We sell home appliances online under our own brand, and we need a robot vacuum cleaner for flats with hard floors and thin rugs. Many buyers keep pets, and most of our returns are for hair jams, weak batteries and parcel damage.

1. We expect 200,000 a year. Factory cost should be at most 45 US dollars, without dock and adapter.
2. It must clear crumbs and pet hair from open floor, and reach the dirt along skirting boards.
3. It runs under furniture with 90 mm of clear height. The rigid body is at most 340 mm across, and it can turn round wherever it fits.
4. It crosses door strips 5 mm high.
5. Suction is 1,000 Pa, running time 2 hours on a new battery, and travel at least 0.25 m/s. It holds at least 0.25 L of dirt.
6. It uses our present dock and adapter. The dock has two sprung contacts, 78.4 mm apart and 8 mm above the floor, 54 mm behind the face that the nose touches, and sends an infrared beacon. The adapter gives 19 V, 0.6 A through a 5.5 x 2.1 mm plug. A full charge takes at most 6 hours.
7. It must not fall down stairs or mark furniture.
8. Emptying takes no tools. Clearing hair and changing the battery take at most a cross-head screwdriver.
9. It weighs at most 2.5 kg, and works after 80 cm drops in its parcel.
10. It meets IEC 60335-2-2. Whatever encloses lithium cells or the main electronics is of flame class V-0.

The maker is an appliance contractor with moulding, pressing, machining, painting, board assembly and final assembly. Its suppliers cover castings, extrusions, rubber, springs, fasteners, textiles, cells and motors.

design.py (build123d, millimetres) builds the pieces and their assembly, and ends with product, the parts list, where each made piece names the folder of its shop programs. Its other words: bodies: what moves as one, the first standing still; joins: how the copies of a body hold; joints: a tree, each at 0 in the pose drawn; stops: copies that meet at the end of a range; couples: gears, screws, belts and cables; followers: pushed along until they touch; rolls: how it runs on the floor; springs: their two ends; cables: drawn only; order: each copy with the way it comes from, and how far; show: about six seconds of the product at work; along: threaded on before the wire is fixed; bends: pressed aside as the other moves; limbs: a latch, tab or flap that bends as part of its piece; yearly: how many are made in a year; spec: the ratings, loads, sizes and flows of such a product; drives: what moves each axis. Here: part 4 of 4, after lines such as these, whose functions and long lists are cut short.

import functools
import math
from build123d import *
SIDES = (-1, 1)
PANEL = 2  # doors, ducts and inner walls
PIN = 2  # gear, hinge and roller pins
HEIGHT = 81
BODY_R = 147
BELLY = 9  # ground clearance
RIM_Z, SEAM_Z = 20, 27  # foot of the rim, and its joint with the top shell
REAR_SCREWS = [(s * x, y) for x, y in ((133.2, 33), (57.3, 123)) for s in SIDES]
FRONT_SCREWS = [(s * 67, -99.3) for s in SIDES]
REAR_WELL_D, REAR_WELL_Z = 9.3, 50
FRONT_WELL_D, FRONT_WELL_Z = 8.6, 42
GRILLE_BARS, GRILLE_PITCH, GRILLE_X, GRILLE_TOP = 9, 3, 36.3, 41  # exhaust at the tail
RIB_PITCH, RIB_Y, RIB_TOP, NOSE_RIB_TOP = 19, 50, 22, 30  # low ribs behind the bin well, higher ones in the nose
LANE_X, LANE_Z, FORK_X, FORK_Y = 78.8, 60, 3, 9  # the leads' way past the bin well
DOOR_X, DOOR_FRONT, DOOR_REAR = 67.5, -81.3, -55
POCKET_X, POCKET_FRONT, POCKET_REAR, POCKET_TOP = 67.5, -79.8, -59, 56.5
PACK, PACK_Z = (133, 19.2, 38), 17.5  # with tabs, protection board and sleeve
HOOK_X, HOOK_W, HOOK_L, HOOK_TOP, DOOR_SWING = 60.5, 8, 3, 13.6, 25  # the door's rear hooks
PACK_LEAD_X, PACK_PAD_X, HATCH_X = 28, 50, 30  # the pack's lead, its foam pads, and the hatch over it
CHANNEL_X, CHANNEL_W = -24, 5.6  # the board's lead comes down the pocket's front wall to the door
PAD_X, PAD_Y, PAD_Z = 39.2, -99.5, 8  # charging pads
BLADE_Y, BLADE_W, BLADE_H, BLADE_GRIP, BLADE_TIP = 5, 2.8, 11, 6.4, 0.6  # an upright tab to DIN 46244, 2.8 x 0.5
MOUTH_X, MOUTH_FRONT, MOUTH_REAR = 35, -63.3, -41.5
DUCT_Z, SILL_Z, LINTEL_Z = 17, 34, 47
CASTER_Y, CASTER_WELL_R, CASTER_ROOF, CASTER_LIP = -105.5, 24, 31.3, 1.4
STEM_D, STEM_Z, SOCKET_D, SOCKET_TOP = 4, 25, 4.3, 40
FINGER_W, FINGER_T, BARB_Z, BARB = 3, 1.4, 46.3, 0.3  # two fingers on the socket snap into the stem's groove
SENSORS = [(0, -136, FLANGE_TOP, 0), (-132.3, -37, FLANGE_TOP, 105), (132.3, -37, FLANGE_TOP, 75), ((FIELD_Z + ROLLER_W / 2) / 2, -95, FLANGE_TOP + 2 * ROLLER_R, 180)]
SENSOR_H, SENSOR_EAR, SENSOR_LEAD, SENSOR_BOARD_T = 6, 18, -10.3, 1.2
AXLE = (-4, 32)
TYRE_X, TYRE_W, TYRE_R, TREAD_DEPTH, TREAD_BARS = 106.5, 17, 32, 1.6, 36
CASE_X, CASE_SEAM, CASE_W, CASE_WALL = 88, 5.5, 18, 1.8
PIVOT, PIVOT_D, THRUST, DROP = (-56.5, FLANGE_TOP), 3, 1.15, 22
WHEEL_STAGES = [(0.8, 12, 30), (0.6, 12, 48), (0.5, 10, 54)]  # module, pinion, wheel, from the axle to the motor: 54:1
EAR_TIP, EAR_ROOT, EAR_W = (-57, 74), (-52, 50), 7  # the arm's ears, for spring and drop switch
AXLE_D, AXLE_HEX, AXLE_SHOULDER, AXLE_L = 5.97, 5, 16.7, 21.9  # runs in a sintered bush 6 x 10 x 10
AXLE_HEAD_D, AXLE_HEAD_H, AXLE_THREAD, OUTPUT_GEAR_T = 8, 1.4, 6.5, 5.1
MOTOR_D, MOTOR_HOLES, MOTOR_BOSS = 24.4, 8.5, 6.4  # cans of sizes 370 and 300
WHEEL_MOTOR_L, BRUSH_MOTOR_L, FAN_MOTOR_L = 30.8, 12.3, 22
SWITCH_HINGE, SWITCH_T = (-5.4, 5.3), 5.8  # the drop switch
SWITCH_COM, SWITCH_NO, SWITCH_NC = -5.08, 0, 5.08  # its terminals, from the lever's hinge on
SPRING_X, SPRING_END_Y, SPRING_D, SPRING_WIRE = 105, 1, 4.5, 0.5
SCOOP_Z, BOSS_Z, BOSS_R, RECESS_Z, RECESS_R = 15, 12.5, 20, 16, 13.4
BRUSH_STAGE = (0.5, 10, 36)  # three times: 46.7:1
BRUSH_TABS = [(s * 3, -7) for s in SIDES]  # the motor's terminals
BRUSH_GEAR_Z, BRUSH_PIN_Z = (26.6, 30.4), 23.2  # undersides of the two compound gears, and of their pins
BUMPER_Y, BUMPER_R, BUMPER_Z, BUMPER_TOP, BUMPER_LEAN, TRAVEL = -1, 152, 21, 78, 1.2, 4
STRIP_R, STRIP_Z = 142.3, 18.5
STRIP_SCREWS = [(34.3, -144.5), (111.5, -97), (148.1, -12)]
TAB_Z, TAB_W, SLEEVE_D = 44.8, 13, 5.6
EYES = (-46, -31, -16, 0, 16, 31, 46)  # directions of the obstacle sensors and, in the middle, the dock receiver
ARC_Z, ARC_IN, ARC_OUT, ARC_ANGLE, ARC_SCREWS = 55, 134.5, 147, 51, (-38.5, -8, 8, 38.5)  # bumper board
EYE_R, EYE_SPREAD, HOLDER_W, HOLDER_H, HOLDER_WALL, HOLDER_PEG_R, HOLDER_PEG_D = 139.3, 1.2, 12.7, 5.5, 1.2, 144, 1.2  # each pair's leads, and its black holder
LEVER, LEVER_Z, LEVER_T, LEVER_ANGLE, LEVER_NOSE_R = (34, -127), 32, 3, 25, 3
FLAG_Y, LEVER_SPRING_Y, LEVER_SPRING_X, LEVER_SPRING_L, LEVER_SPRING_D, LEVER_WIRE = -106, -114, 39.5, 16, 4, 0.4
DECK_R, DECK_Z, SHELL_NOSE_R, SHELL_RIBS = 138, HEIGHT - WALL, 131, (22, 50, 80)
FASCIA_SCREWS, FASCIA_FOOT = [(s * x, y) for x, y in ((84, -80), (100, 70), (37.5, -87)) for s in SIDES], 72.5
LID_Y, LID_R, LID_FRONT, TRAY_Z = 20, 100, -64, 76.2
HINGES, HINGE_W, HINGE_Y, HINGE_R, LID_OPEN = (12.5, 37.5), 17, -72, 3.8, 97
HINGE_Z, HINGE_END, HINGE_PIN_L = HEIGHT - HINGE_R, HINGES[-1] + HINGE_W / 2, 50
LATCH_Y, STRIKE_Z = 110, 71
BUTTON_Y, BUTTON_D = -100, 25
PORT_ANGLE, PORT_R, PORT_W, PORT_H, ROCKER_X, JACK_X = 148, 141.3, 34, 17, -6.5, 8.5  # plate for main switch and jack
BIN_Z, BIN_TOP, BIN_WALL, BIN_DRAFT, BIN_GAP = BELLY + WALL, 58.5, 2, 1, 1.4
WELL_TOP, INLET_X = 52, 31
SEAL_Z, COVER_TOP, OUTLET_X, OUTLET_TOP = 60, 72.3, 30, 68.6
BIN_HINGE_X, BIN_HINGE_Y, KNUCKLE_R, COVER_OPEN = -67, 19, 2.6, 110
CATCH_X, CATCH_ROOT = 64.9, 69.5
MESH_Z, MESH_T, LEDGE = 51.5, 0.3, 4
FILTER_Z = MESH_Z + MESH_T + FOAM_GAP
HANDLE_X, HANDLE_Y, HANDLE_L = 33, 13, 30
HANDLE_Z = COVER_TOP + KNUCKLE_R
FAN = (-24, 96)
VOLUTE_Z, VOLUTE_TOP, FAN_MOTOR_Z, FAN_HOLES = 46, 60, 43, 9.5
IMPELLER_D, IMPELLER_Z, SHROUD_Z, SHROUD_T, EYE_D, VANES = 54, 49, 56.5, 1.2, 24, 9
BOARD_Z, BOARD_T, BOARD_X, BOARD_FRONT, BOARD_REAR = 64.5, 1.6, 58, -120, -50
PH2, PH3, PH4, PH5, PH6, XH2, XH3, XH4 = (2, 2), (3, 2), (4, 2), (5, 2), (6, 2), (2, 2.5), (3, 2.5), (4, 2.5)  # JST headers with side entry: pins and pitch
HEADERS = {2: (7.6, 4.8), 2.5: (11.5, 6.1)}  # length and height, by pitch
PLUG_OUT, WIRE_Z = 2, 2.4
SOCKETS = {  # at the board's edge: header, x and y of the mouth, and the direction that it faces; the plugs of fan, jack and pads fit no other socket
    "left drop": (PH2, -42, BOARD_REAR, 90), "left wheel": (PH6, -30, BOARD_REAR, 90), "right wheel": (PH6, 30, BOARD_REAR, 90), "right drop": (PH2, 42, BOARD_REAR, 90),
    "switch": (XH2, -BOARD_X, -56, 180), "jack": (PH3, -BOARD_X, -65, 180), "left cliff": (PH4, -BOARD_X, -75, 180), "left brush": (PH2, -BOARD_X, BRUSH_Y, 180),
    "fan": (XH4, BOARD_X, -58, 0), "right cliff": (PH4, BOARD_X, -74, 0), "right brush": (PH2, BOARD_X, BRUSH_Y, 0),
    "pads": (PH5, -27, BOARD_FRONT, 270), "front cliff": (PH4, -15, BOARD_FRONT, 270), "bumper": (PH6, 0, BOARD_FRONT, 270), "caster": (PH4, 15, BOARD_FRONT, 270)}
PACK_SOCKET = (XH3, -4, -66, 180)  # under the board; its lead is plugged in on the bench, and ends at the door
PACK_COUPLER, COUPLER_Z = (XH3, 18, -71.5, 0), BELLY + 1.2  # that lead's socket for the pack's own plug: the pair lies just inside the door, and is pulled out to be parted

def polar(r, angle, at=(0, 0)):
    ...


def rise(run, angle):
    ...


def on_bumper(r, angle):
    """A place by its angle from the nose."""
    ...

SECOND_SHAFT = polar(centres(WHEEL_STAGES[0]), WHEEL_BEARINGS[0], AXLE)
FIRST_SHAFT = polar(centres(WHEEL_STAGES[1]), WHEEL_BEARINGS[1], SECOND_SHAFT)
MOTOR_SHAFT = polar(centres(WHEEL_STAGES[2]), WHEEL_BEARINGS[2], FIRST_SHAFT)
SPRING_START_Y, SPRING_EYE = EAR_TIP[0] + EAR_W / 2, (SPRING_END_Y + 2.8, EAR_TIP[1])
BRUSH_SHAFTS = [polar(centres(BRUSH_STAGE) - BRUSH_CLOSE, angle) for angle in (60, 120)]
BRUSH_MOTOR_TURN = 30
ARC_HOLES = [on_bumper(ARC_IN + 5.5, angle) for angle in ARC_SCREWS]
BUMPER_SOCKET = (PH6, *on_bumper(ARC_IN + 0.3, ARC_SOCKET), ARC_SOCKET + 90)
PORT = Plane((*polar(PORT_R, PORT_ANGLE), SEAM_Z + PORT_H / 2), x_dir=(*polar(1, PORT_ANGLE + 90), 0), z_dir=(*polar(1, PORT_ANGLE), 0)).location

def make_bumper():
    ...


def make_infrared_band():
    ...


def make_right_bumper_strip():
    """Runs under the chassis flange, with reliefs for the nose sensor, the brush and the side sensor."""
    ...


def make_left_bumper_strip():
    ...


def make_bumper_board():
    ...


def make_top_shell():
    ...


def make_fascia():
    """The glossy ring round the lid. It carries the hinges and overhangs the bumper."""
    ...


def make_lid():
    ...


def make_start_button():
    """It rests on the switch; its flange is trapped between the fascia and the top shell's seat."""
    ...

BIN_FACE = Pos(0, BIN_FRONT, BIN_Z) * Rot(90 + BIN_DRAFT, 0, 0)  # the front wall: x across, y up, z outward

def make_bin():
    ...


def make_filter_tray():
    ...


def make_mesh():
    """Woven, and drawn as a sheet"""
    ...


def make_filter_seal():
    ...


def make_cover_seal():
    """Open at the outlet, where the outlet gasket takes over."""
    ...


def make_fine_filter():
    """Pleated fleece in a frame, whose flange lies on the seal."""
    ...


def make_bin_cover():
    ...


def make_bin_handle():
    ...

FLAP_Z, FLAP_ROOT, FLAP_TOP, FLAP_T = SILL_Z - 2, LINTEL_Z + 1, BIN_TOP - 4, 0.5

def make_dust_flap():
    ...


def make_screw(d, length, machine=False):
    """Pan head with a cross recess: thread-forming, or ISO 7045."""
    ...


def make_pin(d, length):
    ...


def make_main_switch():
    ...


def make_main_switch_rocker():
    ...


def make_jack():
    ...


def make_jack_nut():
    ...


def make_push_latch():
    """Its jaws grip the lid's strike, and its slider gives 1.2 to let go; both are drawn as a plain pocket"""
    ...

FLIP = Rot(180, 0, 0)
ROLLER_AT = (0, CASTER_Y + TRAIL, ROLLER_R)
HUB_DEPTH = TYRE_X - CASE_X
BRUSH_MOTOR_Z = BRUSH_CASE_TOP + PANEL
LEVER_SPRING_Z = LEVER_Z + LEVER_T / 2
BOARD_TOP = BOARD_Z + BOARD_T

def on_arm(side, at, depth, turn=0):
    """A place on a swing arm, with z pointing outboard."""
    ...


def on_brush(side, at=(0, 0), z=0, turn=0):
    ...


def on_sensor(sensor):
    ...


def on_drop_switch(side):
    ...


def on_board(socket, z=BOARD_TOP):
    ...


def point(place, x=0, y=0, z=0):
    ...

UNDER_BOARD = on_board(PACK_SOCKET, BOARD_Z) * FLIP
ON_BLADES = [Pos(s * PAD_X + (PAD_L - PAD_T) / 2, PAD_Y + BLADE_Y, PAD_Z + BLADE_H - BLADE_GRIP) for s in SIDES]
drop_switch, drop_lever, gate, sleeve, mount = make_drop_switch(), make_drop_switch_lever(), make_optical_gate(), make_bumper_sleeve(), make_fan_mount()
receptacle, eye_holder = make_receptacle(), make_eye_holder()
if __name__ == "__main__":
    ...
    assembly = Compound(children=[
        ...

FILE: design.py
        PORT * Pos(ROCKER_X, 0) * make_main_switch(),  # Main switch-1
        PORT * Pos(ROCKER_X, 0) * make_main_switch_rocker(),  # Main switch rocker-1
        PORT * Pos(JACK_X, 0) * make_jack(),  # Charging jack-1
        PORT * Pos(JACK_X, 0, -5.8) * make_jack_nut(),  # Jack nut-1

        Pos() * make_top_shell(),  # Top shell-1
        *[Pos(*at, REAR_WELL_Z) * FLIP * make_screw(2.9, 9.5) for at in REAR_SCREWS],  # Shell screw
        Pos() * make_fascia(),  # Fascia-1
        *[Pos(*at, FASCIA_FOOT - PANEL) * FLIP * make_screw(2.6, 8) for at in FASCIA_SCREWS],  # Fascia screw
        Pos(0, BUTTON_Y) * make_start_button(),  # Start button-1
        Pos() * make_lid(),  # Lid-1
        *[Pos(s * 0.3, HINGE_Y, HINGE_Z) * Rot(0, s * 90, 0) * make_pin(PIN, HINGE_PIN_L) for s in SIDES],  # Lid pin
        Pos(0, LATCH_Y, TRAY_Z) * make_push_latch(),  # Push latch-1

        Pos() * make_bumper(),  # Bumper-1
        Pos() * make_infrared_band(),  # Infrared band-1
        Pos(0, 0, ARC_Z) * make_bumper_board(),  # Bumper board-1
        *[Pos(*on_bumper(EYE_R, angle), ARC_Z + BOARD_T) * Rot(0, 0, angle) * eye_holder for angle in EYES if angle],  # Eye holder
        *[Pos(*at, ARC_Z) * FLIP * make_screw(2.2, 6.5) for at in ARC_HOLES],  # Bumper board screw
        Pos() * make_left_bumper_strip(),  # Left bumper strip-1
        Pos() * make_right_bumper_strip(),  # Right bumper strip-1
        *[Pos(s * x, y, STRIP_Z + 1.2) * FLIP * make_screw(2.2, 6.5) for s in SIDES for x, y in STRIP_SCREWS],  # Strip screw
        *[Pos(*at, FRONT_WELL_Z) * sleeve for at in FRONT_SCREWS],  # Bumper sleeve
        *[Pos(*at, FRONT_WELL_Z - 1.5) * FLIP * make_screw(2.9, 16) for at in FRONT_SCREWS],  # Sleeve screw

        Pos() * make_bin(),  # Bin-1
        BIN_FACE * Pos(0, 0, -BIN_WALL - FLAP_T) * make_dust_flap(),  # Dust flap-1
        Pos() * make_filter_tray(),  # Filter tray-1
        Pos(0, 0, MESH_Z) * make_mesh(),  # Mesh-1
        Pos(0, 0, MESH_Z + MESH_T) * make_filter_seal(),  # Filter seal-1
        Pos(0, 0, FILTER_Z) * make_fine_filter(),  # Fine filter-1
        Pos(0, 0, SEAL_Z) * make_cover_seal(),  # Cover seal-1
        Pos() * make_bin_cover(),  # Bin cover-1
        Pos(BIN_HINGE_X, BIN_HINGE_Y - 12, BIN_TOP) * Rot(-90, 0, 0) * make_pin(PIN, 24),  # Bin pin-1
        Pos(0, HANDLE_Y, HANDLE_Z) * make_bin_handle(),  # Bin handle-1
        *[Pos(s * HANDLE_X - 3, HANDLE_Y, HANDLE_Z) * Rot(0, 90, 0) * make_pin(PIN, 6) for s in SIDES],  # Handle pin
    ])


# Product

UP, DOWN, AHEAD, BACK, ACROSS = [0, 0, 1], [0, 0, -1], [0, -1, 0], [0, 1, 0], [1, 0, 0]
BLACK, WHITE, SMOKE = "#1d1d1f plastic", "#eeeeee plastic", "#2e2c30 plastic"
HANDS = [(-1, "left", 1), (1, "right", 2)]  # side, its name, and its copies' number
WHEEL_RATIO = math.prod(wheel / pinion for _, pinion, wheel in WHEEL_STAGES)
BRUSH_RATIO = (BRUSH_STAGE[2] / BRUSH_STAGE[1]) ** 3
WHEEL_MOTOR = "brushed DC motor 370, 12 V, 5600 rpm, 18 mN m stalled, 1.1 A, with Hall encoder and a pinion of module 0.5, 10 teeth"
BRUSH_MOTOR = "brushed DC motor 300, 12 V, 8200 rpm, 4 mN m stalled, 0.35 A, with a pinion of module 0.5, 10 teeth"
FAN_MOTOR = "brushless fan motor 28 x 22, 14.4 V 11 W, 15000 rpm, with driver, ball bearings and a knurled shaft"
DROP_UNIT = "wheel-drop microswitch 12.8 x 5.8 with an 11 mm hinge lever, 0.25 N, 30 V 1 A"
ROCKER_UNIT = "rectangular rocker switch 15 x 10.5, cut-out 13.5 x 8.5, 1-pole, 3 A"
START_UNIT = "tact key 6 x 6, 5 high, 1.6 N, 12 V 50 mA, for reflow"
PINS = {PH2: "Two pin", PH3: "Three pin", PH4: "Four pin", PH5: "Five pin", PH6: "Six pin", XH2: "Two pin power", XH3: "Three pin power", XH4: "Four pin power"}
SERIES = {2: ("PH", 2), 2.5: ("XH", 3)}  # name and amperes, by pitch


def made(material, finish, *names, **more):
    return {name: {"folder": name.lower().replace(" ", "_"), "material": material, "finish": finish, **more} for name in names}


def standard(size, *names, **more):
    return {name: {"bought": size, **more} for name in names}


def bought(what, material, finish, grams, **more):
    return {"bought": what, "material": material, "finish": finish, "grams": grams, **more}


def face_threads(r, d, pitch):
    return [{"male": False, "d": d, "pitch": pitch, "from": [s * r, 0, 0], "to": [s * r, 0, -d - 1]} for s in SIDES]


def copies(name, count, group=1):
    """The names of count copies of a piece: the first such set, or a later one."""
    return [f"{name}-{count * (group - 1) + k + 1}" for k in range(count)]


def put(names, way, travel, **more):
    return {"put": [names] if isinstance(names, str) else names, "from": way, "travel": travel, **more}


def hinge(name, on, at, axis, **more):
    return {"name": name, "type": "hinge", "on": on, "moves": name, "at": list(at), "axis": list(axis), **more}


def mesh(follows, drive, ratio, *between):
    return {"follows": follows, "drive": drive, "ratio": ratio, "between": list(between)}


pieces = {
    # V0: what encloses the lithium pack and the board, and what closes the openings there, except brush cases, brush shafts, bumper sleeves and gear cases
    **made("PC-ABS V0", BLACK, "Chassis", "Battery door", "Inlet duct", "Sensor housing", "Switch plate"),
    **made("PC-ABS V0", WHITE, "Top shell", "Fascia", "Lid", "Bumper", "Left bumper strip", "Right bumper strip"),
    **made("ABS", BLACK, "Eye holder", "Brush cover", "Caster turret", "Caster roller", "Wheel hub", "Filter tray", "Bin handle"),
    **made("ABS", "#0c0c0d plastic", "Inlet plate"),
    **made("PA6-GF30 V0", BLACK, "Left gear cover", "Right gear cover", "Left wheel housing", "Right wheel housing", "Fan hood"),
    **made("PA6-GF30", BLACK, "Left gear case", "Right gear case", "Impeller shroud"),
    **made("PA6-GF30 V0", BLACK, "Volute", "Volute cover", set=True),  # their studs are heat staked
    **made("PA6-GF30", BLACK, "Impeller", set=True),  # so are its studs
    **made("PC", "clear", "Bin", "Bin cover"),
    **made("PC V0", "clear", "Start button"),
    **made("PC V0", SMOKE, "Infrared band"),  # dark to the eye, clear to infrared
    **made("PC", SMOKE, "Sensor window"),  # likewise; the V0 housing and its board close the opening above it
    **made("acetal (POM)", WHITE, "First gear", "Output gear", "Brush gear", "Roller hub"),
    **made("acetal (POM)", BLACK, "Brush case", "Bumper sleeve", "Left bumper lever", "Right bumper lever"),
    **made("PA6", "#e4dfcc plastic", "Second gear", "Brush shaft"),
    **made("PP", BLACK, "Brush hub", "Brush cap"),
    **made("TPU", "#58585a rubber", "Tyre"),
    **made("TPE", "black rubber", "Brush arm", "Inlet lip"),
    **made("rubber NBR", "black rubber", "Fan mount"),
    **made("rubber NR", "#55555a rubber", "Dust flap"),
    **made("foam", "black foam", "Inlet gasket", "Outlet gasket", "Cover seal", "Filter seal", "Battery pad"),
    **made("felt", "dark grey felt", "Felt washer"),
    **made("steel DC01", "#85858a nickel", "Charging pad", set=True),
    **made("cold-heading steel C10C", "zinc steel", "Caster stem"),
    **made("cold-heading steel C10C", "zinc steel", "Wheel axle", threads=[{"male": False, "d": 3, "pitch": 0.5, "from": [0, 0, AXLE_L], "to": [0, 0, AXLE_L - AXLE_THREAD]}]),
    **made("stainless steel 304", "stainless steel", "Wheel spring", "Lever spring"),
    **made("FR4", "green", "Main board", "Sensor board"),
    **made("FR4", "black", "Bumper board"),
    **standard("TAPPING 2.2x6.5", "Strip screw", "Bumper board screw", finish="blackened steel"),
    **standard("TAPPING 2.2x8", "Inlet screw", finish="blackened steel"),
    **standard("TAPPING 2.2x8", "Door screw", "Sensor screw", "Duct screw", "Lever screw"),
    **standard("TAPPING 2.2x9.5", "Gear case screw"),
    **standard("TAPPING 2.6x8", "Brush screw", "Board screw", "Fascia screw"),
    **standard("TAPPING 2.6x10", "Brush case screw"),
    **standard("TAPPING 2.9x9.5", "Housing screw", "Shell screw", finish="blackened steel"),
    **standard("TAPPING 2.9x16", "Sleeve screw", "Fan screw", finish="blackened steel"),
    **standard("ISO7045 M2x4 with locking patch", "Brush motor screw"),
    **standard("ISO7045 M3x5 with locking patch", "Wheel motor screw", "Fan motor screw"),
    **standard("ISO7045 M3x6 with locking patch", "Wheel screw"),
    **standard("ISO7089 M3", "Fan washer"),
    **standard("ISO2338 2x16", "Wheel gear pin"),
    **standard("ISO2338 2x18", "Brush gear pin"),
    **standard("ISO2338 2x28", "Roller axle"),
    **standard("JACK 5.5x2.1", "Charging jack"),
    **standard("ISO4035 M8x1", "Jack nut"),
    "Battery": bought("lithium-ion pack 4S 18650, 14.4 V 2600 mAh, with protection board, thermistor and keyed plug", "lithium-ion cells", "#2a6fc4 plastic", 200),
    "Battery socket": bought("wire-to-wire crimp socket for a JST XH plug, 3 pins at 2.5 mm, 3 A", "pa66", WHITE, 0.4),
    "Battery plug": bought("JST XH crimp plug, 3 pins at 2.5 mm, 3 A", "pa66", WHITE, 0.22),
    "Pad receptacle": bought("crimp receptacle DIN 46247 for a tab 2.8 x 0.5, 6 A", "tinned brass", "tin", 0.2),
    "Wheel motor": bought(WHEEL_MOTOR, "steel", "zinc steel", 54, threads=face_threads(MOTOR_HOLES, 3, 0.5)),
    "Wheel rotor": bought(WHEEL_MOTOR, "steel", "steel", 3.6),
    "Brush motor": bought(BRUSH_MOTOR, "steel", "zinc steel", 21.6, threads=face_threads(MOTOR_HOLES, 2, 0.4)),
    "Brush rotor": bought(BRUSH_MOTOR, "steel", "steel", 1),
    "Fan motor": bought(FAN_MOTOR, "steel and copper", "zinc steel", 55, threads=face_threads(FAN_HOLES, 3, 0.5)),
    "Fan rotor": bought(FAN_MOTOR, "steel", "steel", 1.7),
    "Lever washer": bought("large washer DIN 9021 M2.5, 8 x 0.8", "steel", "zinc steel", 0.28),
    "Fan spacer": bought("spacer tube 3.1 x 4 x 5", "steel", "zinc steel", 0.2),
    "Handle pin": bought("knurled hinge pin 2 x 6", "steel", "zinc steel", 0.15),
    "Bin pin": bought("knurled hinge pin 2 x 24", "steel", "zinc steel", 0.6),
    "Lid pin": bought("knurled hinge pin 2 x 50", "steel", "zinc steel", 1.2),
    "Pivot pin": bought("knurled hinge pin 3 x 26", "steel", "zinc steel", 1.4),
    "Axle bush": bought("sintered bronze bush 6 x 10 x 10", "sintered bronze SINT-A50, oil-soaked", "bronze, brass-coloured", 3.3),
    "Bristles": bought("tuft of nylon brush filaments 0.2 x 64", "nylon", "#121212 plastic", 0.3, flexible=True),
    "Mesh": bought("nylon filter mesh, cut to 95 x 50", "nylon mesh", "#c8c8c8 fabric", 0.6),
    "Fine filter": bought("pleated fine filter cartridge 96 x 51 x 9", "polyester fleece", "white fabric", 7),
    "Drop switch": bought(DROP_UNIT, "pbt", "black plastic", 0.5),
    "Drop switch lever": bought(DROP_UNIT, "stainless steel 301", "stainless steel", 0.1),
    "Main switch": bought(ROCKER_UNIT, "pa66", "black plastic", 1.4),
    "Main switch rocker": bought(ROCKER_UNIT, "pa66", "black plastic", 0.5),
    "Start switch": bought(START_UNIT, "pa66", "black plastic", 0.2),
    "Start switch plunger": bought(START_UNIT, "pa66", "black plastic", 0.03),
    "Optical gate": bought("slotted optical switch ITR9608, 5 mm gap", "pc", "black plastic", 0.7),
    **{f"{size} {part}": bought(f"JST {SERIES[pitch][0]} {what}, {pins} pins at {pitch} mm, {SERIES[pitch][1]} A", "pa66", WHITE, round(grams * pins * pitch, 2))
       for (pins, pitch), size in PINS.items() for part, what, grams in (("socket", "side-entry header", 0.05), ("plug", "crimp plug", 0.03))},
    "Push latch": bought("push-push lid latch, snap-in, cut-out 10 x 8", "acetal", "black plastic", 1.2),
}

bodies = {
    "chassis": ["Chassis-1"],
    "caster": ["Caster turret-1", "Caster stem-1", "Roller axle-1"],
    "roller": ["Caster roller-1", *copies("Roller hub", 2)],
    "fan": ["Fan rotor-1", "Impeller-1", "Impeller shroud-1"],
    "bumper": ["Bumper-1", "Infrared band-1", "Bumper board-1", *copies("Bumper board screw", 4), "Left bumper strip-1", "Right bumper strip-1", *copies("Strip screw", 6),
               "Six pin socket-4", "Six pin plug-4", *copies("Eye holder", 6)],
    "lid": ["Lid-1", *copies("Lid pin", 2)],
    "button": ["Start button-1", "Start switch plunger-1"],
    "rocker": ["Main switch rocker-1"],
    "bin": ["Bin-1", "Dust flap-1", "Filter tray-1", "Mesh-1", "Filter seal-1", "Fine filter-1", "Cover seal-1", "Bin pin-1"],
    "bin cover": ["Bin cover-1"],
    "handle": ["Bin handle-1", *copies("Handle pin", 2)],
}
joins = [
    ["Inlet gasket-1", "Chassis-1", "glue"], ["Outlet gasket-1", "Fan hood-1", "glue"], ["Filter seal-1", "Mesh-1", "glue"], ["Cover seal-1", "Filter tray-1", "glue"],
    *([window, f"Sensor housing-{n}", "glue"] for n in range(1, 5) for window in copies("Sensor window", 2, n)),
    *([holder, "Bumper board-1", "glue"] for holder in copies("Eye holder", 6)),
    ["Battery plug-1", "Battery socket-1", "press"], ["Battery socket-1", "Battery door-1", "rests"],
    ["Caster stem-1", "Caster turret-1", "press"], ["Roller axle-1", "Caster turret-1", "snap"],
    ["Impeller-1", "Fan rotor-1", "press"],  # on a knurl that is drawn plain
    ["Impeller-1", "Impeller shroud-1", "stake"], ["Volute-1", "Volute cover-1", "stake"], ["Volute cover-1", "Fan hood-1", "stake"],
    ["Start switch-1", "Main board-1", "solder"], ["Start button-1", "Start switch plunger-1", "rests"], ["Main switch-1", "Switch plate-1", "snap"],
    ["Push latch-1", "Top shell-1", "snap"], ["Infrared band-1", "Bumper-1", "glue"],
    ["Dust flap-1", "Bin-1", "glue"], ["Mesh-1", "Filter tray-1", "glue"], ["Filter tray-1", "Bin-1", "rests"], ["Fine filter-1", "Filter seal-1", "rests"], ["Bin pin-1", "Bin-1", "press"],
    *([arm, tuft, "overmould"] for arm, tuft in zip(copies("Brush arm", 6), copies("Bristles", 6))),
]
joints = [
    hinge("caster", "chassis", (0, CASTER_Y, CASTER_ROOF), UP),  # it also pulls out past the socket's fingers, for cleaning
    hinge("roller", "caster", ROLLER_AT, ACROSS),
    hinge("fan", "chassis", (*FAN, IMPELLER_Z), UP),
    # a hit from one side pushes only that side in, so that the bumper also yaws on its slotted eyes, by up to 1.3 degrees
    {"name": "bumper", "type": "slide", "on": "chassis", "moves": "bumper", "at": [0, FRONT_SCREWS[0][1], TAB_Z], "axis": BACK, "range": [0, TRAVEL]},
    # shut, the push latch holds the lid, and a push of 0.4 degrees past 0 frees it; open, it leans past centre on its stop
    hinge("lid", "chassis", (0, HINGE_Y, HINGE_Z), ACROSS, range=[0, LID_OPEN], holds_by="hand"),
    {"name": "button", "type": "slide", "on": "chassis", "moves": "button", "at": [0, BUTTON_Y, DECK_Z], "axis": DOWN, "range": [0, 0.25], "holds_by": ["Start switch-1", "Start switch plunger-1"]},
    hinge("rocker", "chassis", point(PORT, ROCKER_X, 0, 0.75), UP, range=[0, 22], holds_by=["Main switch-1", "Main switch rocker-1"]),
    {"name": "bin", "type": "slide", "on": "chassis", "moves": "bin", "at": [0, HANDLE_Y, BIN_Z], "axis": UP, "range": [0, 80], "comes_out": True, "holds_by": "hand", "after": {"lid": LID_OPEN}},
    hinge("bin cover", "bin", (BIN_HINGE_X, BIN_HINGE_Y, BIN_TOP), AHEAD, range=[0, COVER_OPEN], holds_by="hand", after={"lid": LID_OPEN, "bin": 80, "catch": 5.5}),
    hinge("handle", "bin cover", (0, HANDLE_Y, HANDLE_Z), ACROSS, range=[0, 180], holds_by="hand", after={"lid": LID_OPEN}),
]
stops = [
    {"joint": "bumper", "at": 0, "between": ["Bumper-1", "Bumper sleeve-1"]}, {"joint": "bumper", "at": TRAVEL, "between": ["Bumper-1", "Bumper sleeve-1"]},
    {"joint": "lid", "at": 0, "between": ["Lid-1", "Push latch-1"]}, {"joint": "lid", "at": LID_OPEN, "between": ["Lid-1", "Fascia-1"]},
    {"joint": "button", "at": 0.25, "between": ["Start switch plunger-1", "Start switch-1"]},  # its other end lies inside the switch
    {"joint": "bin", "at": 0, "between": ["Bin-1", "Chassis-1"]}, {"joint": "bin cover", "at": 0, "between": ["Bin cover-1", "Filter tray-1"]},
    {"joint": "bin cover", "at": COVER_OPEN, "between": ["Bin cover-1", "Bin-1"]},
    {"joint": "handle", "at": 0, "between": ["Bin handle-1", "Bin cover-1"]}, {"joint": "handle", "at": 180, "between": ["Bin handle-1", "Bin cover-1"]},
]
drives = [{"joint": "fan", "by": ["Fan motor-1", "Fan rotor-1"], "rated": 0.005, "peak": 0.012, "speed": 15000 * 6}]
couples, followers, springs, modules, bends = [], [], [], [], []

plugs = {}  # along the main board's edges, by the direction that they face
for header, size in PINS.items():
    for k, (_, _, _, facing) in enumerate((socket for socket in SOCKETS.values() if socket[0] == header), 1):
        joins += [[f"{size} socket-{k}", "Main board-1", "solder"], [f"{size} plug-{k}", f"{size} socket-{k}", "press"]]
        plugs.setdefault(facing, []).append(f"{size} plug-{k}")
joins += [["Six pin socket-4", "Bumper board-1", "solder"], ["Six pin plug-4", "Six pin socket-4", "press"],
          ["Three pin power socket-1", "Main board-1", "solder"], ["Three pin power plug-1", "Three pin power socket-1", "press"]]

for s, hand, n in HANDS:
    Hand, out, inward = hand.title(), [s, 0, 0], [-s, 0, 0]
    arm, wheel, brush = f"{hand} suspension", f"{hand} wheel", f"{hand} brush"
    cover, case, housing, lever = (f"{Hand} {name}-1" for name in ("gear cover", "gear case", "wheel housing", "bumper lever"))
    slow_gear, fast_gear = copies("Brush gear", 2, n)
    bodies |= {
        arm: [cover, case, f"Wheel motor-{n}", f"Axle bush-{n}", f"Pivot pin-{n}", *copies("Gear case screw", 3, n), *copies("Wheel motor screw", 2, n), *copies("Wheel gear pin", 2, n)],
        wheel: [f"{name}-{n}" for name in ("Wheel hub", "Tyre", "Wheel axle", "Output gear", "Wheel screw")],
        f"{wheel} second gear": [f"Second gear-{n}"], f"{wheel} first gear": [f"First gear-{n}"], f"{wheel} rotor": [f"Wheel rotor-{n}"],
        brush: [f"Brush hub-{n}", f"Brush cap-{n}", f"Brush shaft-{n}", f"Brush screw-{n}", f"Felt washer-{n}", *copies("Brush arm", 3, n), *copies("Bristles", 3, n)],
        f"{brush} second gear": [slow_gear], f"{brush} first gear": [fast_gear], f"{brush} rotor": [f"Brush rotor-{n}"],
        f"{hand} lever": [lever], f"{hand} drop switch": [f"Drop switch lever-{n}"],
    }
    joins += [
        [f"Charging pad-{n}", "Chassis-1", "stake"],  # its two legs are folded over, not upset
        [f"Pad receptacle-{n}", f"Charging pad-{n}", "press"], [f"Roller hub-{n}", "Caster roller-1", "press"],
        [f"Battery pad-{n}", "Chassis-1", "glue"], [f"Optical gate-{n}", "Main board-1", "solder"], [f"Brush cap-{n}", f"Brush hub-{n}", "weld"],
        [f"Tyre-{n}", f"Wheel hub-{n}", "press"],  # stretched over the rim and its six keys
        [f"Output gear-{n}", f"Wheel axle-{n}", "press"], [f"Axle bush-{n}", case, "press"], [f"Pivot pin-{n}", case, "press"],
        [f"Drop switch-{n}", housing, "rests"],  # on two pegs, where a rib of the fascia keeps it
        [f"Lid pin-{n}", "Lid-1", "press"], [f"Handle pin-{n}", "Bin handle-1", "press"],
        *([piece, f"Brush hub-{n}", "press"] for piece in copies("Brush arm", 3, n)),
    ]
    joints += [
        hinge(arm, "chassis", point(on_arm(s, PIVOT, CASE_W / 2)), [-1, 0, 0], range=[0, DROP], lifted=True),
        hinge(wheel, arm, point(on_arm(s, AXLE, HUB_DEPTH + TYRE_W / 2)), ACROSS),
        *(hinge(f"{wheel} {name}", arm, point(on_arm(s, at, CASE_SEAM)), ACROSS) for name, at in (("second gear", SECOND_SHAFT), ("first gear", FIRST_SHAFT), ("rotor", MOTOR_SHAFT))),
        hinge(brush, "chassis", point(on_brush(s, z=RECESS_Z)), [0, 0, -s]),  # both sweep from the nose toward the mouth
        *(hinge(f"{brush} {name}", "chassis", point(on_brush(s, at, BRUSH_GEAR_Z[1])), [0, 0, -s]) for name, at in zip(("second gear", "first gear", "rotor"), [*BRUSH_SHAFTS, (0, 0)])),
        hinge(f"{hand} lever", "chassis", (s * LEVER[0], LEVER[1], LEVER_Z), [0, 0, s], range=[0, 12]),
        hinge(f"{hand} drop switch", "chassis", point(on_drop_switch(s), *SWITCH_HINGE), [0, 0, -s], range=[0, 10.5]),
    ]
    stops += [{"joint": arm, "at": at, "between": [case, housing]} for at in (0, DROP)]
    trains = [(wheel, WHEEL_STAGES, [f"{name}-{n}" for name in ("Output gear", "Second gear", "First gear", "Wheel rotor")]),
              (brush, [BRUSH_STAGE] * 3, [f"Brush shaft-{n}", slow_gear, fast_gear, f"Brush rotor-{n}"])]
    for axis, stages, gears in trains:
        shafts = [axis, f"{axis} second gear", f"{axis} first gear", f"{axis} rotor"]
        couples += [mesh(shafts[k + 1], shafts[k], -big / small, gears[k + 1], gears[k]) for k, (_, small, big) in enumerate(stages)]
    followers += [{"joint": f"{hand} lever", "between": [lever, "Bumper-1"], "toward": -1}, {"joint": f"{hand} drop switch", "between": [f"Drop switch lever-{n}", cover], "toward": -1}]
    springs += [
        {"copy": f"Wheel spring-{n}", "from": [arm, [s * SPRING_X, SPRING_START_Y, EAR_TIP[1]]], "to": ["chassis", [s * SPRING_X, SPRING_END_Y, EAR_TIP[1]]]},
        {"copy": f"Lever spring-{n}", "from": [f"{hand} lever", [s * LEVER_SPRING_X, LEVER_SPRING_Y, LEVER_SPRING_Z]], "to": ["chassis", [s * (LEVER_SPRING_X + LEVER_SPRING_L), LEVER_SPRING_Y, LEVER_SPRING_Z]]},
    ]
    bends += [[tuft, other] for tuft in copies("Bristles", 3, n) for other in (f"Tyre-{n}", "Inlet lip-1", "Caster roller-1")]
    drives += [  # the motor's running torque, and its torque at the driver's limit or stalled, through its gears at 70%
        {"joint": wheel, "by": [f"Wheel motor-{n}", f"Wheel rotor-{n}"], "rated": round(0.003 * WHEEL_RATIO * 0.7, 2), "peak": round(0.014 * WHEEL_RATIO * 0.7, 2), "speed": round(4700 * 6 / WHEEL_RATIO)},
        {"joint": brush, "by": [f"Brush motor-{n}", f"Brush rotor-{n}"], "rated": round(0.0007 * BRUSH_RATIO * 0.7, 3), "peak": round(0.004 * BRUSH_RATIO * 0.7, 2), "speed": round(7000 * 6 / BRUSH_RATIO)},
    ]
    modules += [
        {"group": f"{hand} output", "steps": [{"put": [f"Wheel axle-{n}"]}, put(f"Output gear-{n}", out, 25)]},
        {"group": f"{hand} bearing", "steps": [{"put": [case]}, put(f"Axle bush-{n}", inward, 25), put(f"@{hand} output", inward, 35)]},
        {"group": f"{hand} tyred hub", "steps": [{"put": [f"Wheel hub-{n}"]}, put(f"Tyre-{n}", inward, 20)]},
        {"group": f"{hand} motor cover", "steps": [
            {"put": [f"Wheel motor-{n}", f"Wheel rotor-{n}"]}, put(cover, out, 15), put(copies("Wheel motor screw", 2, n), out, 15),
            put(copies("Wheel gear pin", 2, n), out, 25), put(f"First gear-{n}", out, 20)]},
        {"group": f"{hand} arm", "steps": [
            {"put": [f"@{hand} motor cover"]}, put(f"Second gear-{n}", out, 20), put(f"@{hand} bearing", out, 25), put(copies("Gear case screw", 3, n), inward, 15),
            put(f"Pivot pin-{n}", out, 30), put(f"@{hand} tyred hub", out, 20), put(f"Wheel screw-{n}", out, 12)]},
        {"group": f"{hand} brush motor", "steps": [
            {"put": [f"Brush motor-{n}", f"Brush rotor-{n}"]}, put(f"Brush cover-{n}", DOWN, 12), put(copies("Brush motor screw", 2, n), DOWN, 12)]},
        {"group": f"{hand} brush drive", "steps": [
            {"put": [f"Brush case-{n}"]}, put(copies("Brush gear pin", 2, n), UP, 20), put(f"Brush shaft-{n}", UP, 35), put(slow_gear, UP, 18), put(fast_gear, UP, 15),
            put(f"@{hand} brush motor", UP, 12)]},
        *({"group": piece.lower(), "steps": [{"put": [tuft]}, {"put": [piece], "in_place": "poured"}]} for piece, tuft in zip(copies("Brush arm", 3, n), copies("Bristles", 3, n))),
        {"group": f"{hand} side brush", "steps": [{"put": [f"Brush hub-{n}"]}, *(put(f"@{piece.lower()}", UP, 15) for piece in copies("Brush arm", 3, n)), put(f"Brush cap-{n}", UP, 10)]},
    ]

OUTWARD = [*polar(1, PORT_ANGLE), 0]
order = [
    *modules,
    {"group": "roller", "steps": [{"put": ["Caster roller-1"]}, put("Roller hub-1", [-1, 0, 0], 12), put("Roller hub-2", ACROSS, 12), put("Roller axle-1", ACROSS, 30)]},
    {"group": "caster", "steps": [{"put": ["Caster turret-1"]}, put("Caster stem-1", DOWN, 40), put("@roller", DOWN, 20)]},
    *({"group": f"sensor {n}", "steps": [{"put": [f"Sensor housing-{n}"]}, put(copies("Sensor window", 2, n), DOWN, 5)]} for n in range(1, 5)),
    {"group": "impeller", "steps": [{"put": ["Impeller-1"]}, put("Impeller shroud-1", UP, 10)]},
    {"group": "fan", "steps": [
        {"put": ["Fan motor-1", "Fan rotor-1"]}, put("Volute-1", UP, 20), put(copies("Fan motor screw", 2), UP, 25), put("@impeller", UP, 15), put("Volute cover-1", UP, 10),
        put("Fan hood-1", UP, 10), put("Outlet gasket-1", AHEAD, 10), put(copies("Fan mount", 3), DOWN, 8), put(copies("Fan spacer", 3), UP, 12)]},
    {"group": "main board", "steps": [{"put": ["Main board-1"]}, put(["Start switch-1", "Start switch plunger-1"], UP, 10), put([*copies("Optical gate", 2), "Three pin power socket-1"], DOWN, 10),
                                      put([plug.replace("plug", "socket") for row in plugs.values() for plug in row], UP, 10), put("Three pin power plug-1", [-1, 0, 0], 7)]},
    {"group": "battery plug", "steps": [{"put": ["Battery socket-1"]}, put("Battery plug-1", ACROSS, 7)]},
    {"group": "switch plate", "steps": [
        {"put": ["Switch plate-1"]}, put(["Main switch-1", "Main switch rocker-1"], OUTWARD, 25), put("Charging jack-1", OUTWARD, 20), put("Jack nut-1", [-v for v in OUTWARD], 12)]},
    {"group": "fascia", "steps": [{"put": ["Fascia-1"]}, put("Lid-1", UP, 15), put("Lid pin-1", [-1, 0, 0], 55), put("Lid pin-2", ACROSS, 55)]},
    {"group": "top", "steps": [
        {"put": ["Top shell-1"]}, put("Push latch-1", UP, 20), put("Start button-1", UP, 15), put("@fascia", UP, 15), put(copies("Fascia screw", 6), DOWN, 15)]},
    {"group": "bumper board", "steps": [{"put": ["Bumper board-1"]}, put("Six pin socket-4", UP, 10), put(copies("Eye holder", 6), UP, 10), put("Six pin plug-4", [*polar(1, BUMPER_SOCKET[3]), 0], 8)]},
    {"group": "bumper", "steps": [{"put": ["Bumper-1"]}, put("Infrared band-1", AHEAD, 30), {"put": ["@bumper board"], "path": [[0, 4.5, 0], [0, 0, -6], [0, 70, 0]]}, put(copies("Bumper board screw", 4), DOWN, 40)]},
    {"group": "bin cover", "steps": [{"put": ["Bin cover-1"]}, put("Bin handle-1", UP, 10), put("Handle pin-1", [-1, 0, 0], 10), put("Handle pin-2", ACROSS, 10)]},
    {"group": "filter tray", "steps": [{"put": ["Filter tray-1"]}, put("Mesh-1", UP, 12), put("Filter seal-1", UP, 12), put("Cover seal-1", UP, 12), put("Fine filter-1", UP, 12)]},
    {"group": "bin", "steps": [
        {"put": ["Bin-1"]}, {"put": ["Dust flap-1"], "path": [[0, 5, 0], [0, 0, 35]]}, put("@filter tray", UP, 15), put("@bin cover", UP, 15), put("Bin pin-1", BACK, 30)]},

    {"put": ["Chassis-1"]},
    put(copies("Charging pad", 2), DOWN, 15), put(copies("Pad receptacle", 2), UP, 30), put("Inlet lip-1", DOWN, 10), put("Inlet plate-1", DOWN, 12), put(copies("Inlet screw", 3), DOWN, 12),
    put("Inlet duct-1", UP, 50), put(copies("Duct screw", 2), UP, 55), {"put": ["Inlet gasket-1"], "path": [[0, 5, 0], [0, 0, 40]]}, put(copies("Battery pad", 2), DOWN, 50),
    put("@caster", DOWN, 45),
    *(put(f"@sensor {n}", UP, 45) for n in range(1, 5)), put(copies("Sensor board", 4), UP, 40), put(copies("Sensor screw", 4), UP, 40),
    put("@left arm", UP, 70), put("@right arm", UP, 70), put(["Left wheel housing-1", "Right wheel housing-1"], UP, 60), put(copies("Housing screw", 6), UP, 60),
    *(put([f"Drop switch-{n}", f"Drop switch lever-{n}"], UP, 12) for n in (1, 2)), put(copies("Wheel spring", 2), UP, 12),
    put("@left brush drive", UP, 65), put("@right brush drive", UP, 65), put(copies("Brush case screw", 6), UP, 40),
    put("@fan", UP, 55), put(copies("Fan washer", 3), UP, 40), put(copies("Fan screw", 3), UP, 40), put("@switch plate", UP, 45),
    put(["Left bumper lever-1", "Right bumper lever-1"], UP, 40), put(copies("Lever washer", 2), UP, 35), put(copies("Lever screw", 2), UP, 40), put(copies("Lever spring", 2), UP, 40),
    put("@main board", UP, 25), put(copies("Board screw", 4), UP, 20), *(put(row, [*(round(v) for v in polar(1, facing)), 0], 7) for facing, row in plugs.items()),
    put("@bin", UP, 70), put("@bumper", UP, 65), put("@top", UP, 60), put(copies("Shell screw", 4), DOWN, 55),
    put(copies("Bumper sleeve", 2), DOWN, 45), put(copies("Sleeve screw", 2), DOWN, 55),
    put("Left bumper strip-1", DOWN, 25), put("Right bumper strip-1", DOWN, 25), put(copies("Strip screw", 6), DOWN, 30),
    put("Battery-1", DOWN, 55), put("@battery plug", DOWN, 15),
    {"put": ["Battery door-1"], "turn": {"at": [0, DOOR_REAR, BELLY], "axis": ACROSS, "angle": DOOR_SWING}, "path": [[0, *polar(-4, DOOR_SWING)], [0, 0, -15]]}, put(copies("Door screw", 2), DOWN, 20),
    put(copies("Felt washer", 2), DOWN, 15), put("@left side brush", DOWN, 20), put("@right side brush", DOWN, 20), put(copies("Brush screw", 2), DOWN, 20),
]


CORE_D, POWER_D = 0.8, 1.2  # wires of 0.08 mm2 for 1 A, and of 0.25 mm2 for 4 A


def run(corners, d, body="chassis"):
    """The points of a lead along straights, with bends of a little over three diameters' radius."""
    corners = [Vector(corner) for corner in corners]
    ways = [(b - a).normalized() for a, b in zip(corners, corners[1:])]
    points = [(corners[0], ways[0])]
    for corner, before, after in zip(corners[1:], ways, ways[1:]):
        cut = rise(3.1 * d, before.get_angle(after) / 2)
        points += [(corner - before * cut, before), (corner + after * cut, after)]
    return [[body, [round(v, 2) for v in at], [round(v, 3) for v in way]] for at, way in (*points, (corners[-1], ways[-1]))]


def from_plug(name, z=None, pin=0):
    """Out of a plug of the main board, and down to a height."""
    start, turn = (point(on_board(SOCKETS[name]), PLUG_OUT + out, pin, WIRE_Z) for out in (0, 5))
    return [start, turn] + [(*turn[:2], z)] * (z is not None)


def onto(place, *at, height=6):
    """The last straight of a lead, square onto a terminal or pad."""
    x, y, z = at
    return [point(place, x, y, z + height), point(place, x, y, z)]


def wires(runs, d):
    return [{"d": d, "finish": f"{colour} plastic", "through": through} for colour, through in zip(("red", "black", "white", "yellow", "blue", "green"), runs)]


def pair(ways, d=1):
    """A red and a black wire, each along its own way."""
    return wires([run(way, d) for way in ways], d)


def cores(corners, count, d=CORE_D, layers=2):
    """The corners of wires that follow one way in layers; the way starts level."""
    corners = [Vector(corner) for corner in corners]
    ways = [(b - a).normalized() for a, b in zip(corners, corners[1:])]
    lines = [[corners[0] + (ways[0].cross(Vector(UP)) * (k // layers - (count / layers - 1) / 2) + Vector(UP) * (k % layers - (layers - 1) / 2)) * d] for k in range(count)]
    for corner, before, after in zip(corners[1:], ways, [*ways[1:], ways[-1]]):
        for line in lines:
            line.append(line[-1] + before * ((corner - line[-1]).dot(before + after) / before.dot(before + after)))
    return lines


def loom(corners, count, d=CORE_D, layers=2):
    return wires([run(line, d) for line in cores(corners, count, d, layers)], d)


def battery_lead(corners, way):
    """Red plus, white thermistor and black minus lie side by side as on the board's header; way is -1 for a lead that starts the other way round."""
    plus, thermistor, minus = cores(corners, 3, POWER_D, 1)[::way]
    return wires([run(line, POWER_D) for line in (plus, minus, thermistor)], POWER_D)


def to_sensor(sensor, z):
    x, y, top = point(on_sensor(sensor), SENSOR_LEAD, 0, SENSOR_H + SENSOR_BOARD_T)
    return [(x, y, z), (x, y, top)]


# Supply: the 14.4 V pack gives 1.3 A at work, and 3.3 A for a moment if all stalls, through its protection board, a slow 3 A fuse and the main switch, which cuts all drives.
# 19 V 0.6 A from the jack or the pads charges it through the main board's charger, which measures its current.
# A step-down converter makes 3.3 V 0.5 A for controller and sensors, from the pack or from that 19 V through a diode each, so that the dock wakes a flat pack. Asleep, the board takes about 0.3 mA.
# Wheels: a DRV8870 bridge each, pulsed to 12 V and limited to 0.85 A; six wires carry motor, encoder supply and both Hall signals.
# Brushes: a low-side MOSFET each, pulsed to 12 V, with a shunt by which the controller stops a stalled brush; a pair of wires. Fan: 0.75 A into the motor's own driver, with speed input and tacho on four wires.
# Inputs: two drop switches on pairs, three cliff sensors and the caster sensor on four wires each, the bumper board on six.
# The start key and the bumper's two optical gates sit on the main board.
LOW_Z = 50
bumper_plug = [point(on_board(BUMPER_SOCKET, ARC_Z + BOARD_T), out, 0, z) for out, z in ((PLUG_OUT, WIRE_Z), (14, WIRE_Z), (14, -7))]
_, COUPLER_X, COUPLER_Y, _ = PACK_COUPLER
UNDER_PACK, CHANNEL_Y, OVER_PACK = COUPLER_Z + 3.4, POCKET_FRONT - 0.3, BOARD_Z - WIRE_Z
board_lead = [point(UNDER_BOARD, PLUG_OUT, 0, WIRE_Z), (CHANNEL_X, PACK_SOCKET[2], OVER_PACK), (CHANNEL_X, CHANNEL_Y, OVER_PACK), (CHANNEL_X, CHANNEL_Y, UNDER_PACK),
              (CHANNEL_X, COUPLER_Y, UNDER_PACK), (COUPLER_X - HEADERS[2.5][0], COUPLER_Y, UNDER_PACK)]
pack_lead = [(COUPLER_X + PLUG_OUT, COUPLER_Y, UNDER_PACK), (PACK_LEAD_X, COUPLER_Y, UNDER_PACK), (PACK_LEAD_X, COUPLER_Y, PACK_Z + 0.7)]
cables = [
    *battery_lead(board_lead, 1), *battery_lead(pack_lead, -1),
    *loom([*from_plug("fan", LANE_Z), (LANE_X, SOCKETS["fan"][2], LANE_Z), (LANE_X, 62, LANE_Z), (46, 62, RIB_TOP + 3), (10, 62, RIB_TOP + 3),
           (10, FAN[1], RIB_TOP + 3), (FAN[0] + 14, FAN[1], RIB_TOP + 3)], 4),
    *loom([*from_plug("front cliff", 44), *to_sensor(SENSORS[0], 44)], 4),
    *loom([*from_plug("caster", LANE_Z), *to_sensor(SENSORS[3], LANE_Z)], 4),
    *wires([run(near, CORE_D) + run(far[::-1], CORE_D, "bumper") for near, far in zip(cores([*from_plug("bumper", 46), (22, BOARD_FRONT - 4, 46)], 6), cores(bumper_plug, 6))], CORE_D),
    *pair([*from_plug("pads", LOW_Z, s + 1), (s * 26, -116, LOW_Z), (s * 26, PAD_Y + BLADE_Y + s * 5, LOW_Z), *onto(place, 0.35, 0, 12.5, height=LOW_Z - 25)] for s, place in zip(SIDES, ON_BLADES)),
]
for name, d, x, turn_y, terminals in (("switch", POWER_D, 0.8 - LANE_X, 54, [(ROCKER_X, 0, -16.5), (ROCKER_X + 5, 0, -16.5)]), ("jack", 1, -0.8 - LANE_X, 46, [(JACK_X - 2, 0, -13), (JACK_X + 2, 0, -13)])):
    ends = [onto(PORT, *at, height=-5) for at in terminals]
    cables += pair(([*from_plug(name, z, s), (x, SOCKETS[name][2] - s, z), (x, turn_y, z), (*end[0][:2], z), *end] for s, z, end in zip(SIDES, (LANE_Z - 0.6, LANE_Z + 0.6), ends)), d)
for s, hand, n in HANDS:
    x = SOCKETS[f"{hand} wheel"][1]
    hall_board = Vector(point(on_arm(s, polar(9, 120, MOTOR_SHAFT), -WHEEL_MOTOR_L - 1.2)))
    way = [from_plug(f"{hand} wheel")[0], (x, -35, BOARD_TOP + WIRE_Z), (x, -35, 55), (x + s * 8, -35, 55)]
    cables += wires([run(line, CORE_D) + [[f"{hand} suspension", list(hall_board + line[-1] - Vector(way[-1])), [s, 0, 0]]] for line in cores(way, 6)], CORE_D)
    cables += loom([*from_plug(f"{hand} cliff", LANE_Z), (s * 116, -70, LANE_Z), *to_sensor(SENSORS[n], LANE_Z)], 4)
    motor = on_brush(s, z=BRUSH_MOTOR_Z, turn=BRUSH_MOTOR_TURN) * FLIP
    cables += pair([*from_plug(f"{hand} brush", LANE_Z + 1, s * k), *onto(motor, *tab, -BRUSH_MOTOR_L - 2.5, height=-4.7)] for k, tab in zip(SIDES, BRUSH_TABS))
    tabs = [point(on_drop_switch(s), SWITCH_COM if k == s else SWITCH_NO, -5) for k in SIDES]  # on both sides the common terminal lies outboard
    cables += pair([*from_plug(f"{hand} drop", pin=k), (s * 80, -15 + k * s, z), (x, -15 + k * s, z), (x, y, z)] for k, (x, y, z) in zip(SIDES, tabs))

product = {
    "name": "Robot vacuum cleaner",
    "yearly": 200000,
    "pieces": pieces,
    "bodies": bodies,
    "joins": joins,
    "joints": joints,
    "stops": stops,
    "couples": couples,
    "followers": followers,
    "springs": springs,
    "bends": bends,
    "drives": drives,
    "cables": cables,
    "limbs": [
        {"name": "catch", "of": "Bin cover-1", "box": [[CATCH_X - 0.3, BIN_HINGE_Y - 7, BIN_TOP - 6], [CATCH_X + 2, BIN_HINGE_Y + 7, CATCH_ROOT]],
         "at": [CATCH_X + 0.6, BIN_HINGE_Y, CATCH_ROOT], "axis": AHEAD, "range": [0, 5.5]},
        *({"name": f"{hand} finger", "of": "Chassis-1", "box": [[min(s * 0.5, s * 4), CASTER_Y - FINGER_W, SOCKET_TOP + 0.1], [max(s * 0.5, s * 4), CASTER_Y + FINGER_W, BARB_Z + 2]],
           "at": [s * (SOCKET_D + FINGER_T) / 2, CASTER_Y, SOCKET_TOP + 0.1], "axis": [0, s, 0], "range": [0, 3]} for s, hand, _ in HANDS),
        {"name": "flap", "of": "Dust flap-1", "box": [[-INLET_X - 4, FLAP_Z - BIN_Z - 1, -1], [INLET_X + 4, FLAP_ROOT - BIN_Z, 1]],
         "at": point(BIN_FACE, 0, FLAP_ROOT - BIN_Z, -BIN_WALL - FLAP_T / 2), "axis": ACROSS, "range": [0, 55]},
    ],
    "rolls": {"along": AHEAD, "wheels": [["left wheel", "Tyre-1"], ["right wheel", "Tyre-2"], ["roller", "Caster roller-1"]]},
    "order": order,
    "show": [
        {"move": {"button": 0.25}, "seconds": 0.3},
        {"move": {"button": 0, "flap": 55, "roll": 350, "left brush": 1080, "right brush": 1080, "fan": 3600}, "seconds": 2.4, "steady": True},
        {"move": {"bumper": TRAVEL}, "seconds": 0.2},
        {"move": {"bumper": 0, "roll": 200, "caster": 180, "left brush": 1440, "right brush": 1440, "fan": 5400}, "seconds": 1.1},
        {"move": {"flap": 0, "lid": LID_OPEN}, "seconds": 0.9},
        {"move": {"handle": 90}, "seconds": 0.4},
        {"move": {"bin": 80}, "seconds": 0.9},
    ],
    "spec": {"grams": 2200, "size": [None, None, HEIGHT], "volts": 14.4, "watts": 18, "run_hours": 2,
             "flows": [{"of": "air", "bar": 0.01, "in": [0, MOUTH_REAR - 6, DUCT_Z], "out": [11, BODY_R - 5, (SEAM_Z + GRILLE_TOP) / 2], "open": {"flap": 55}, "bore": 5}]},
}
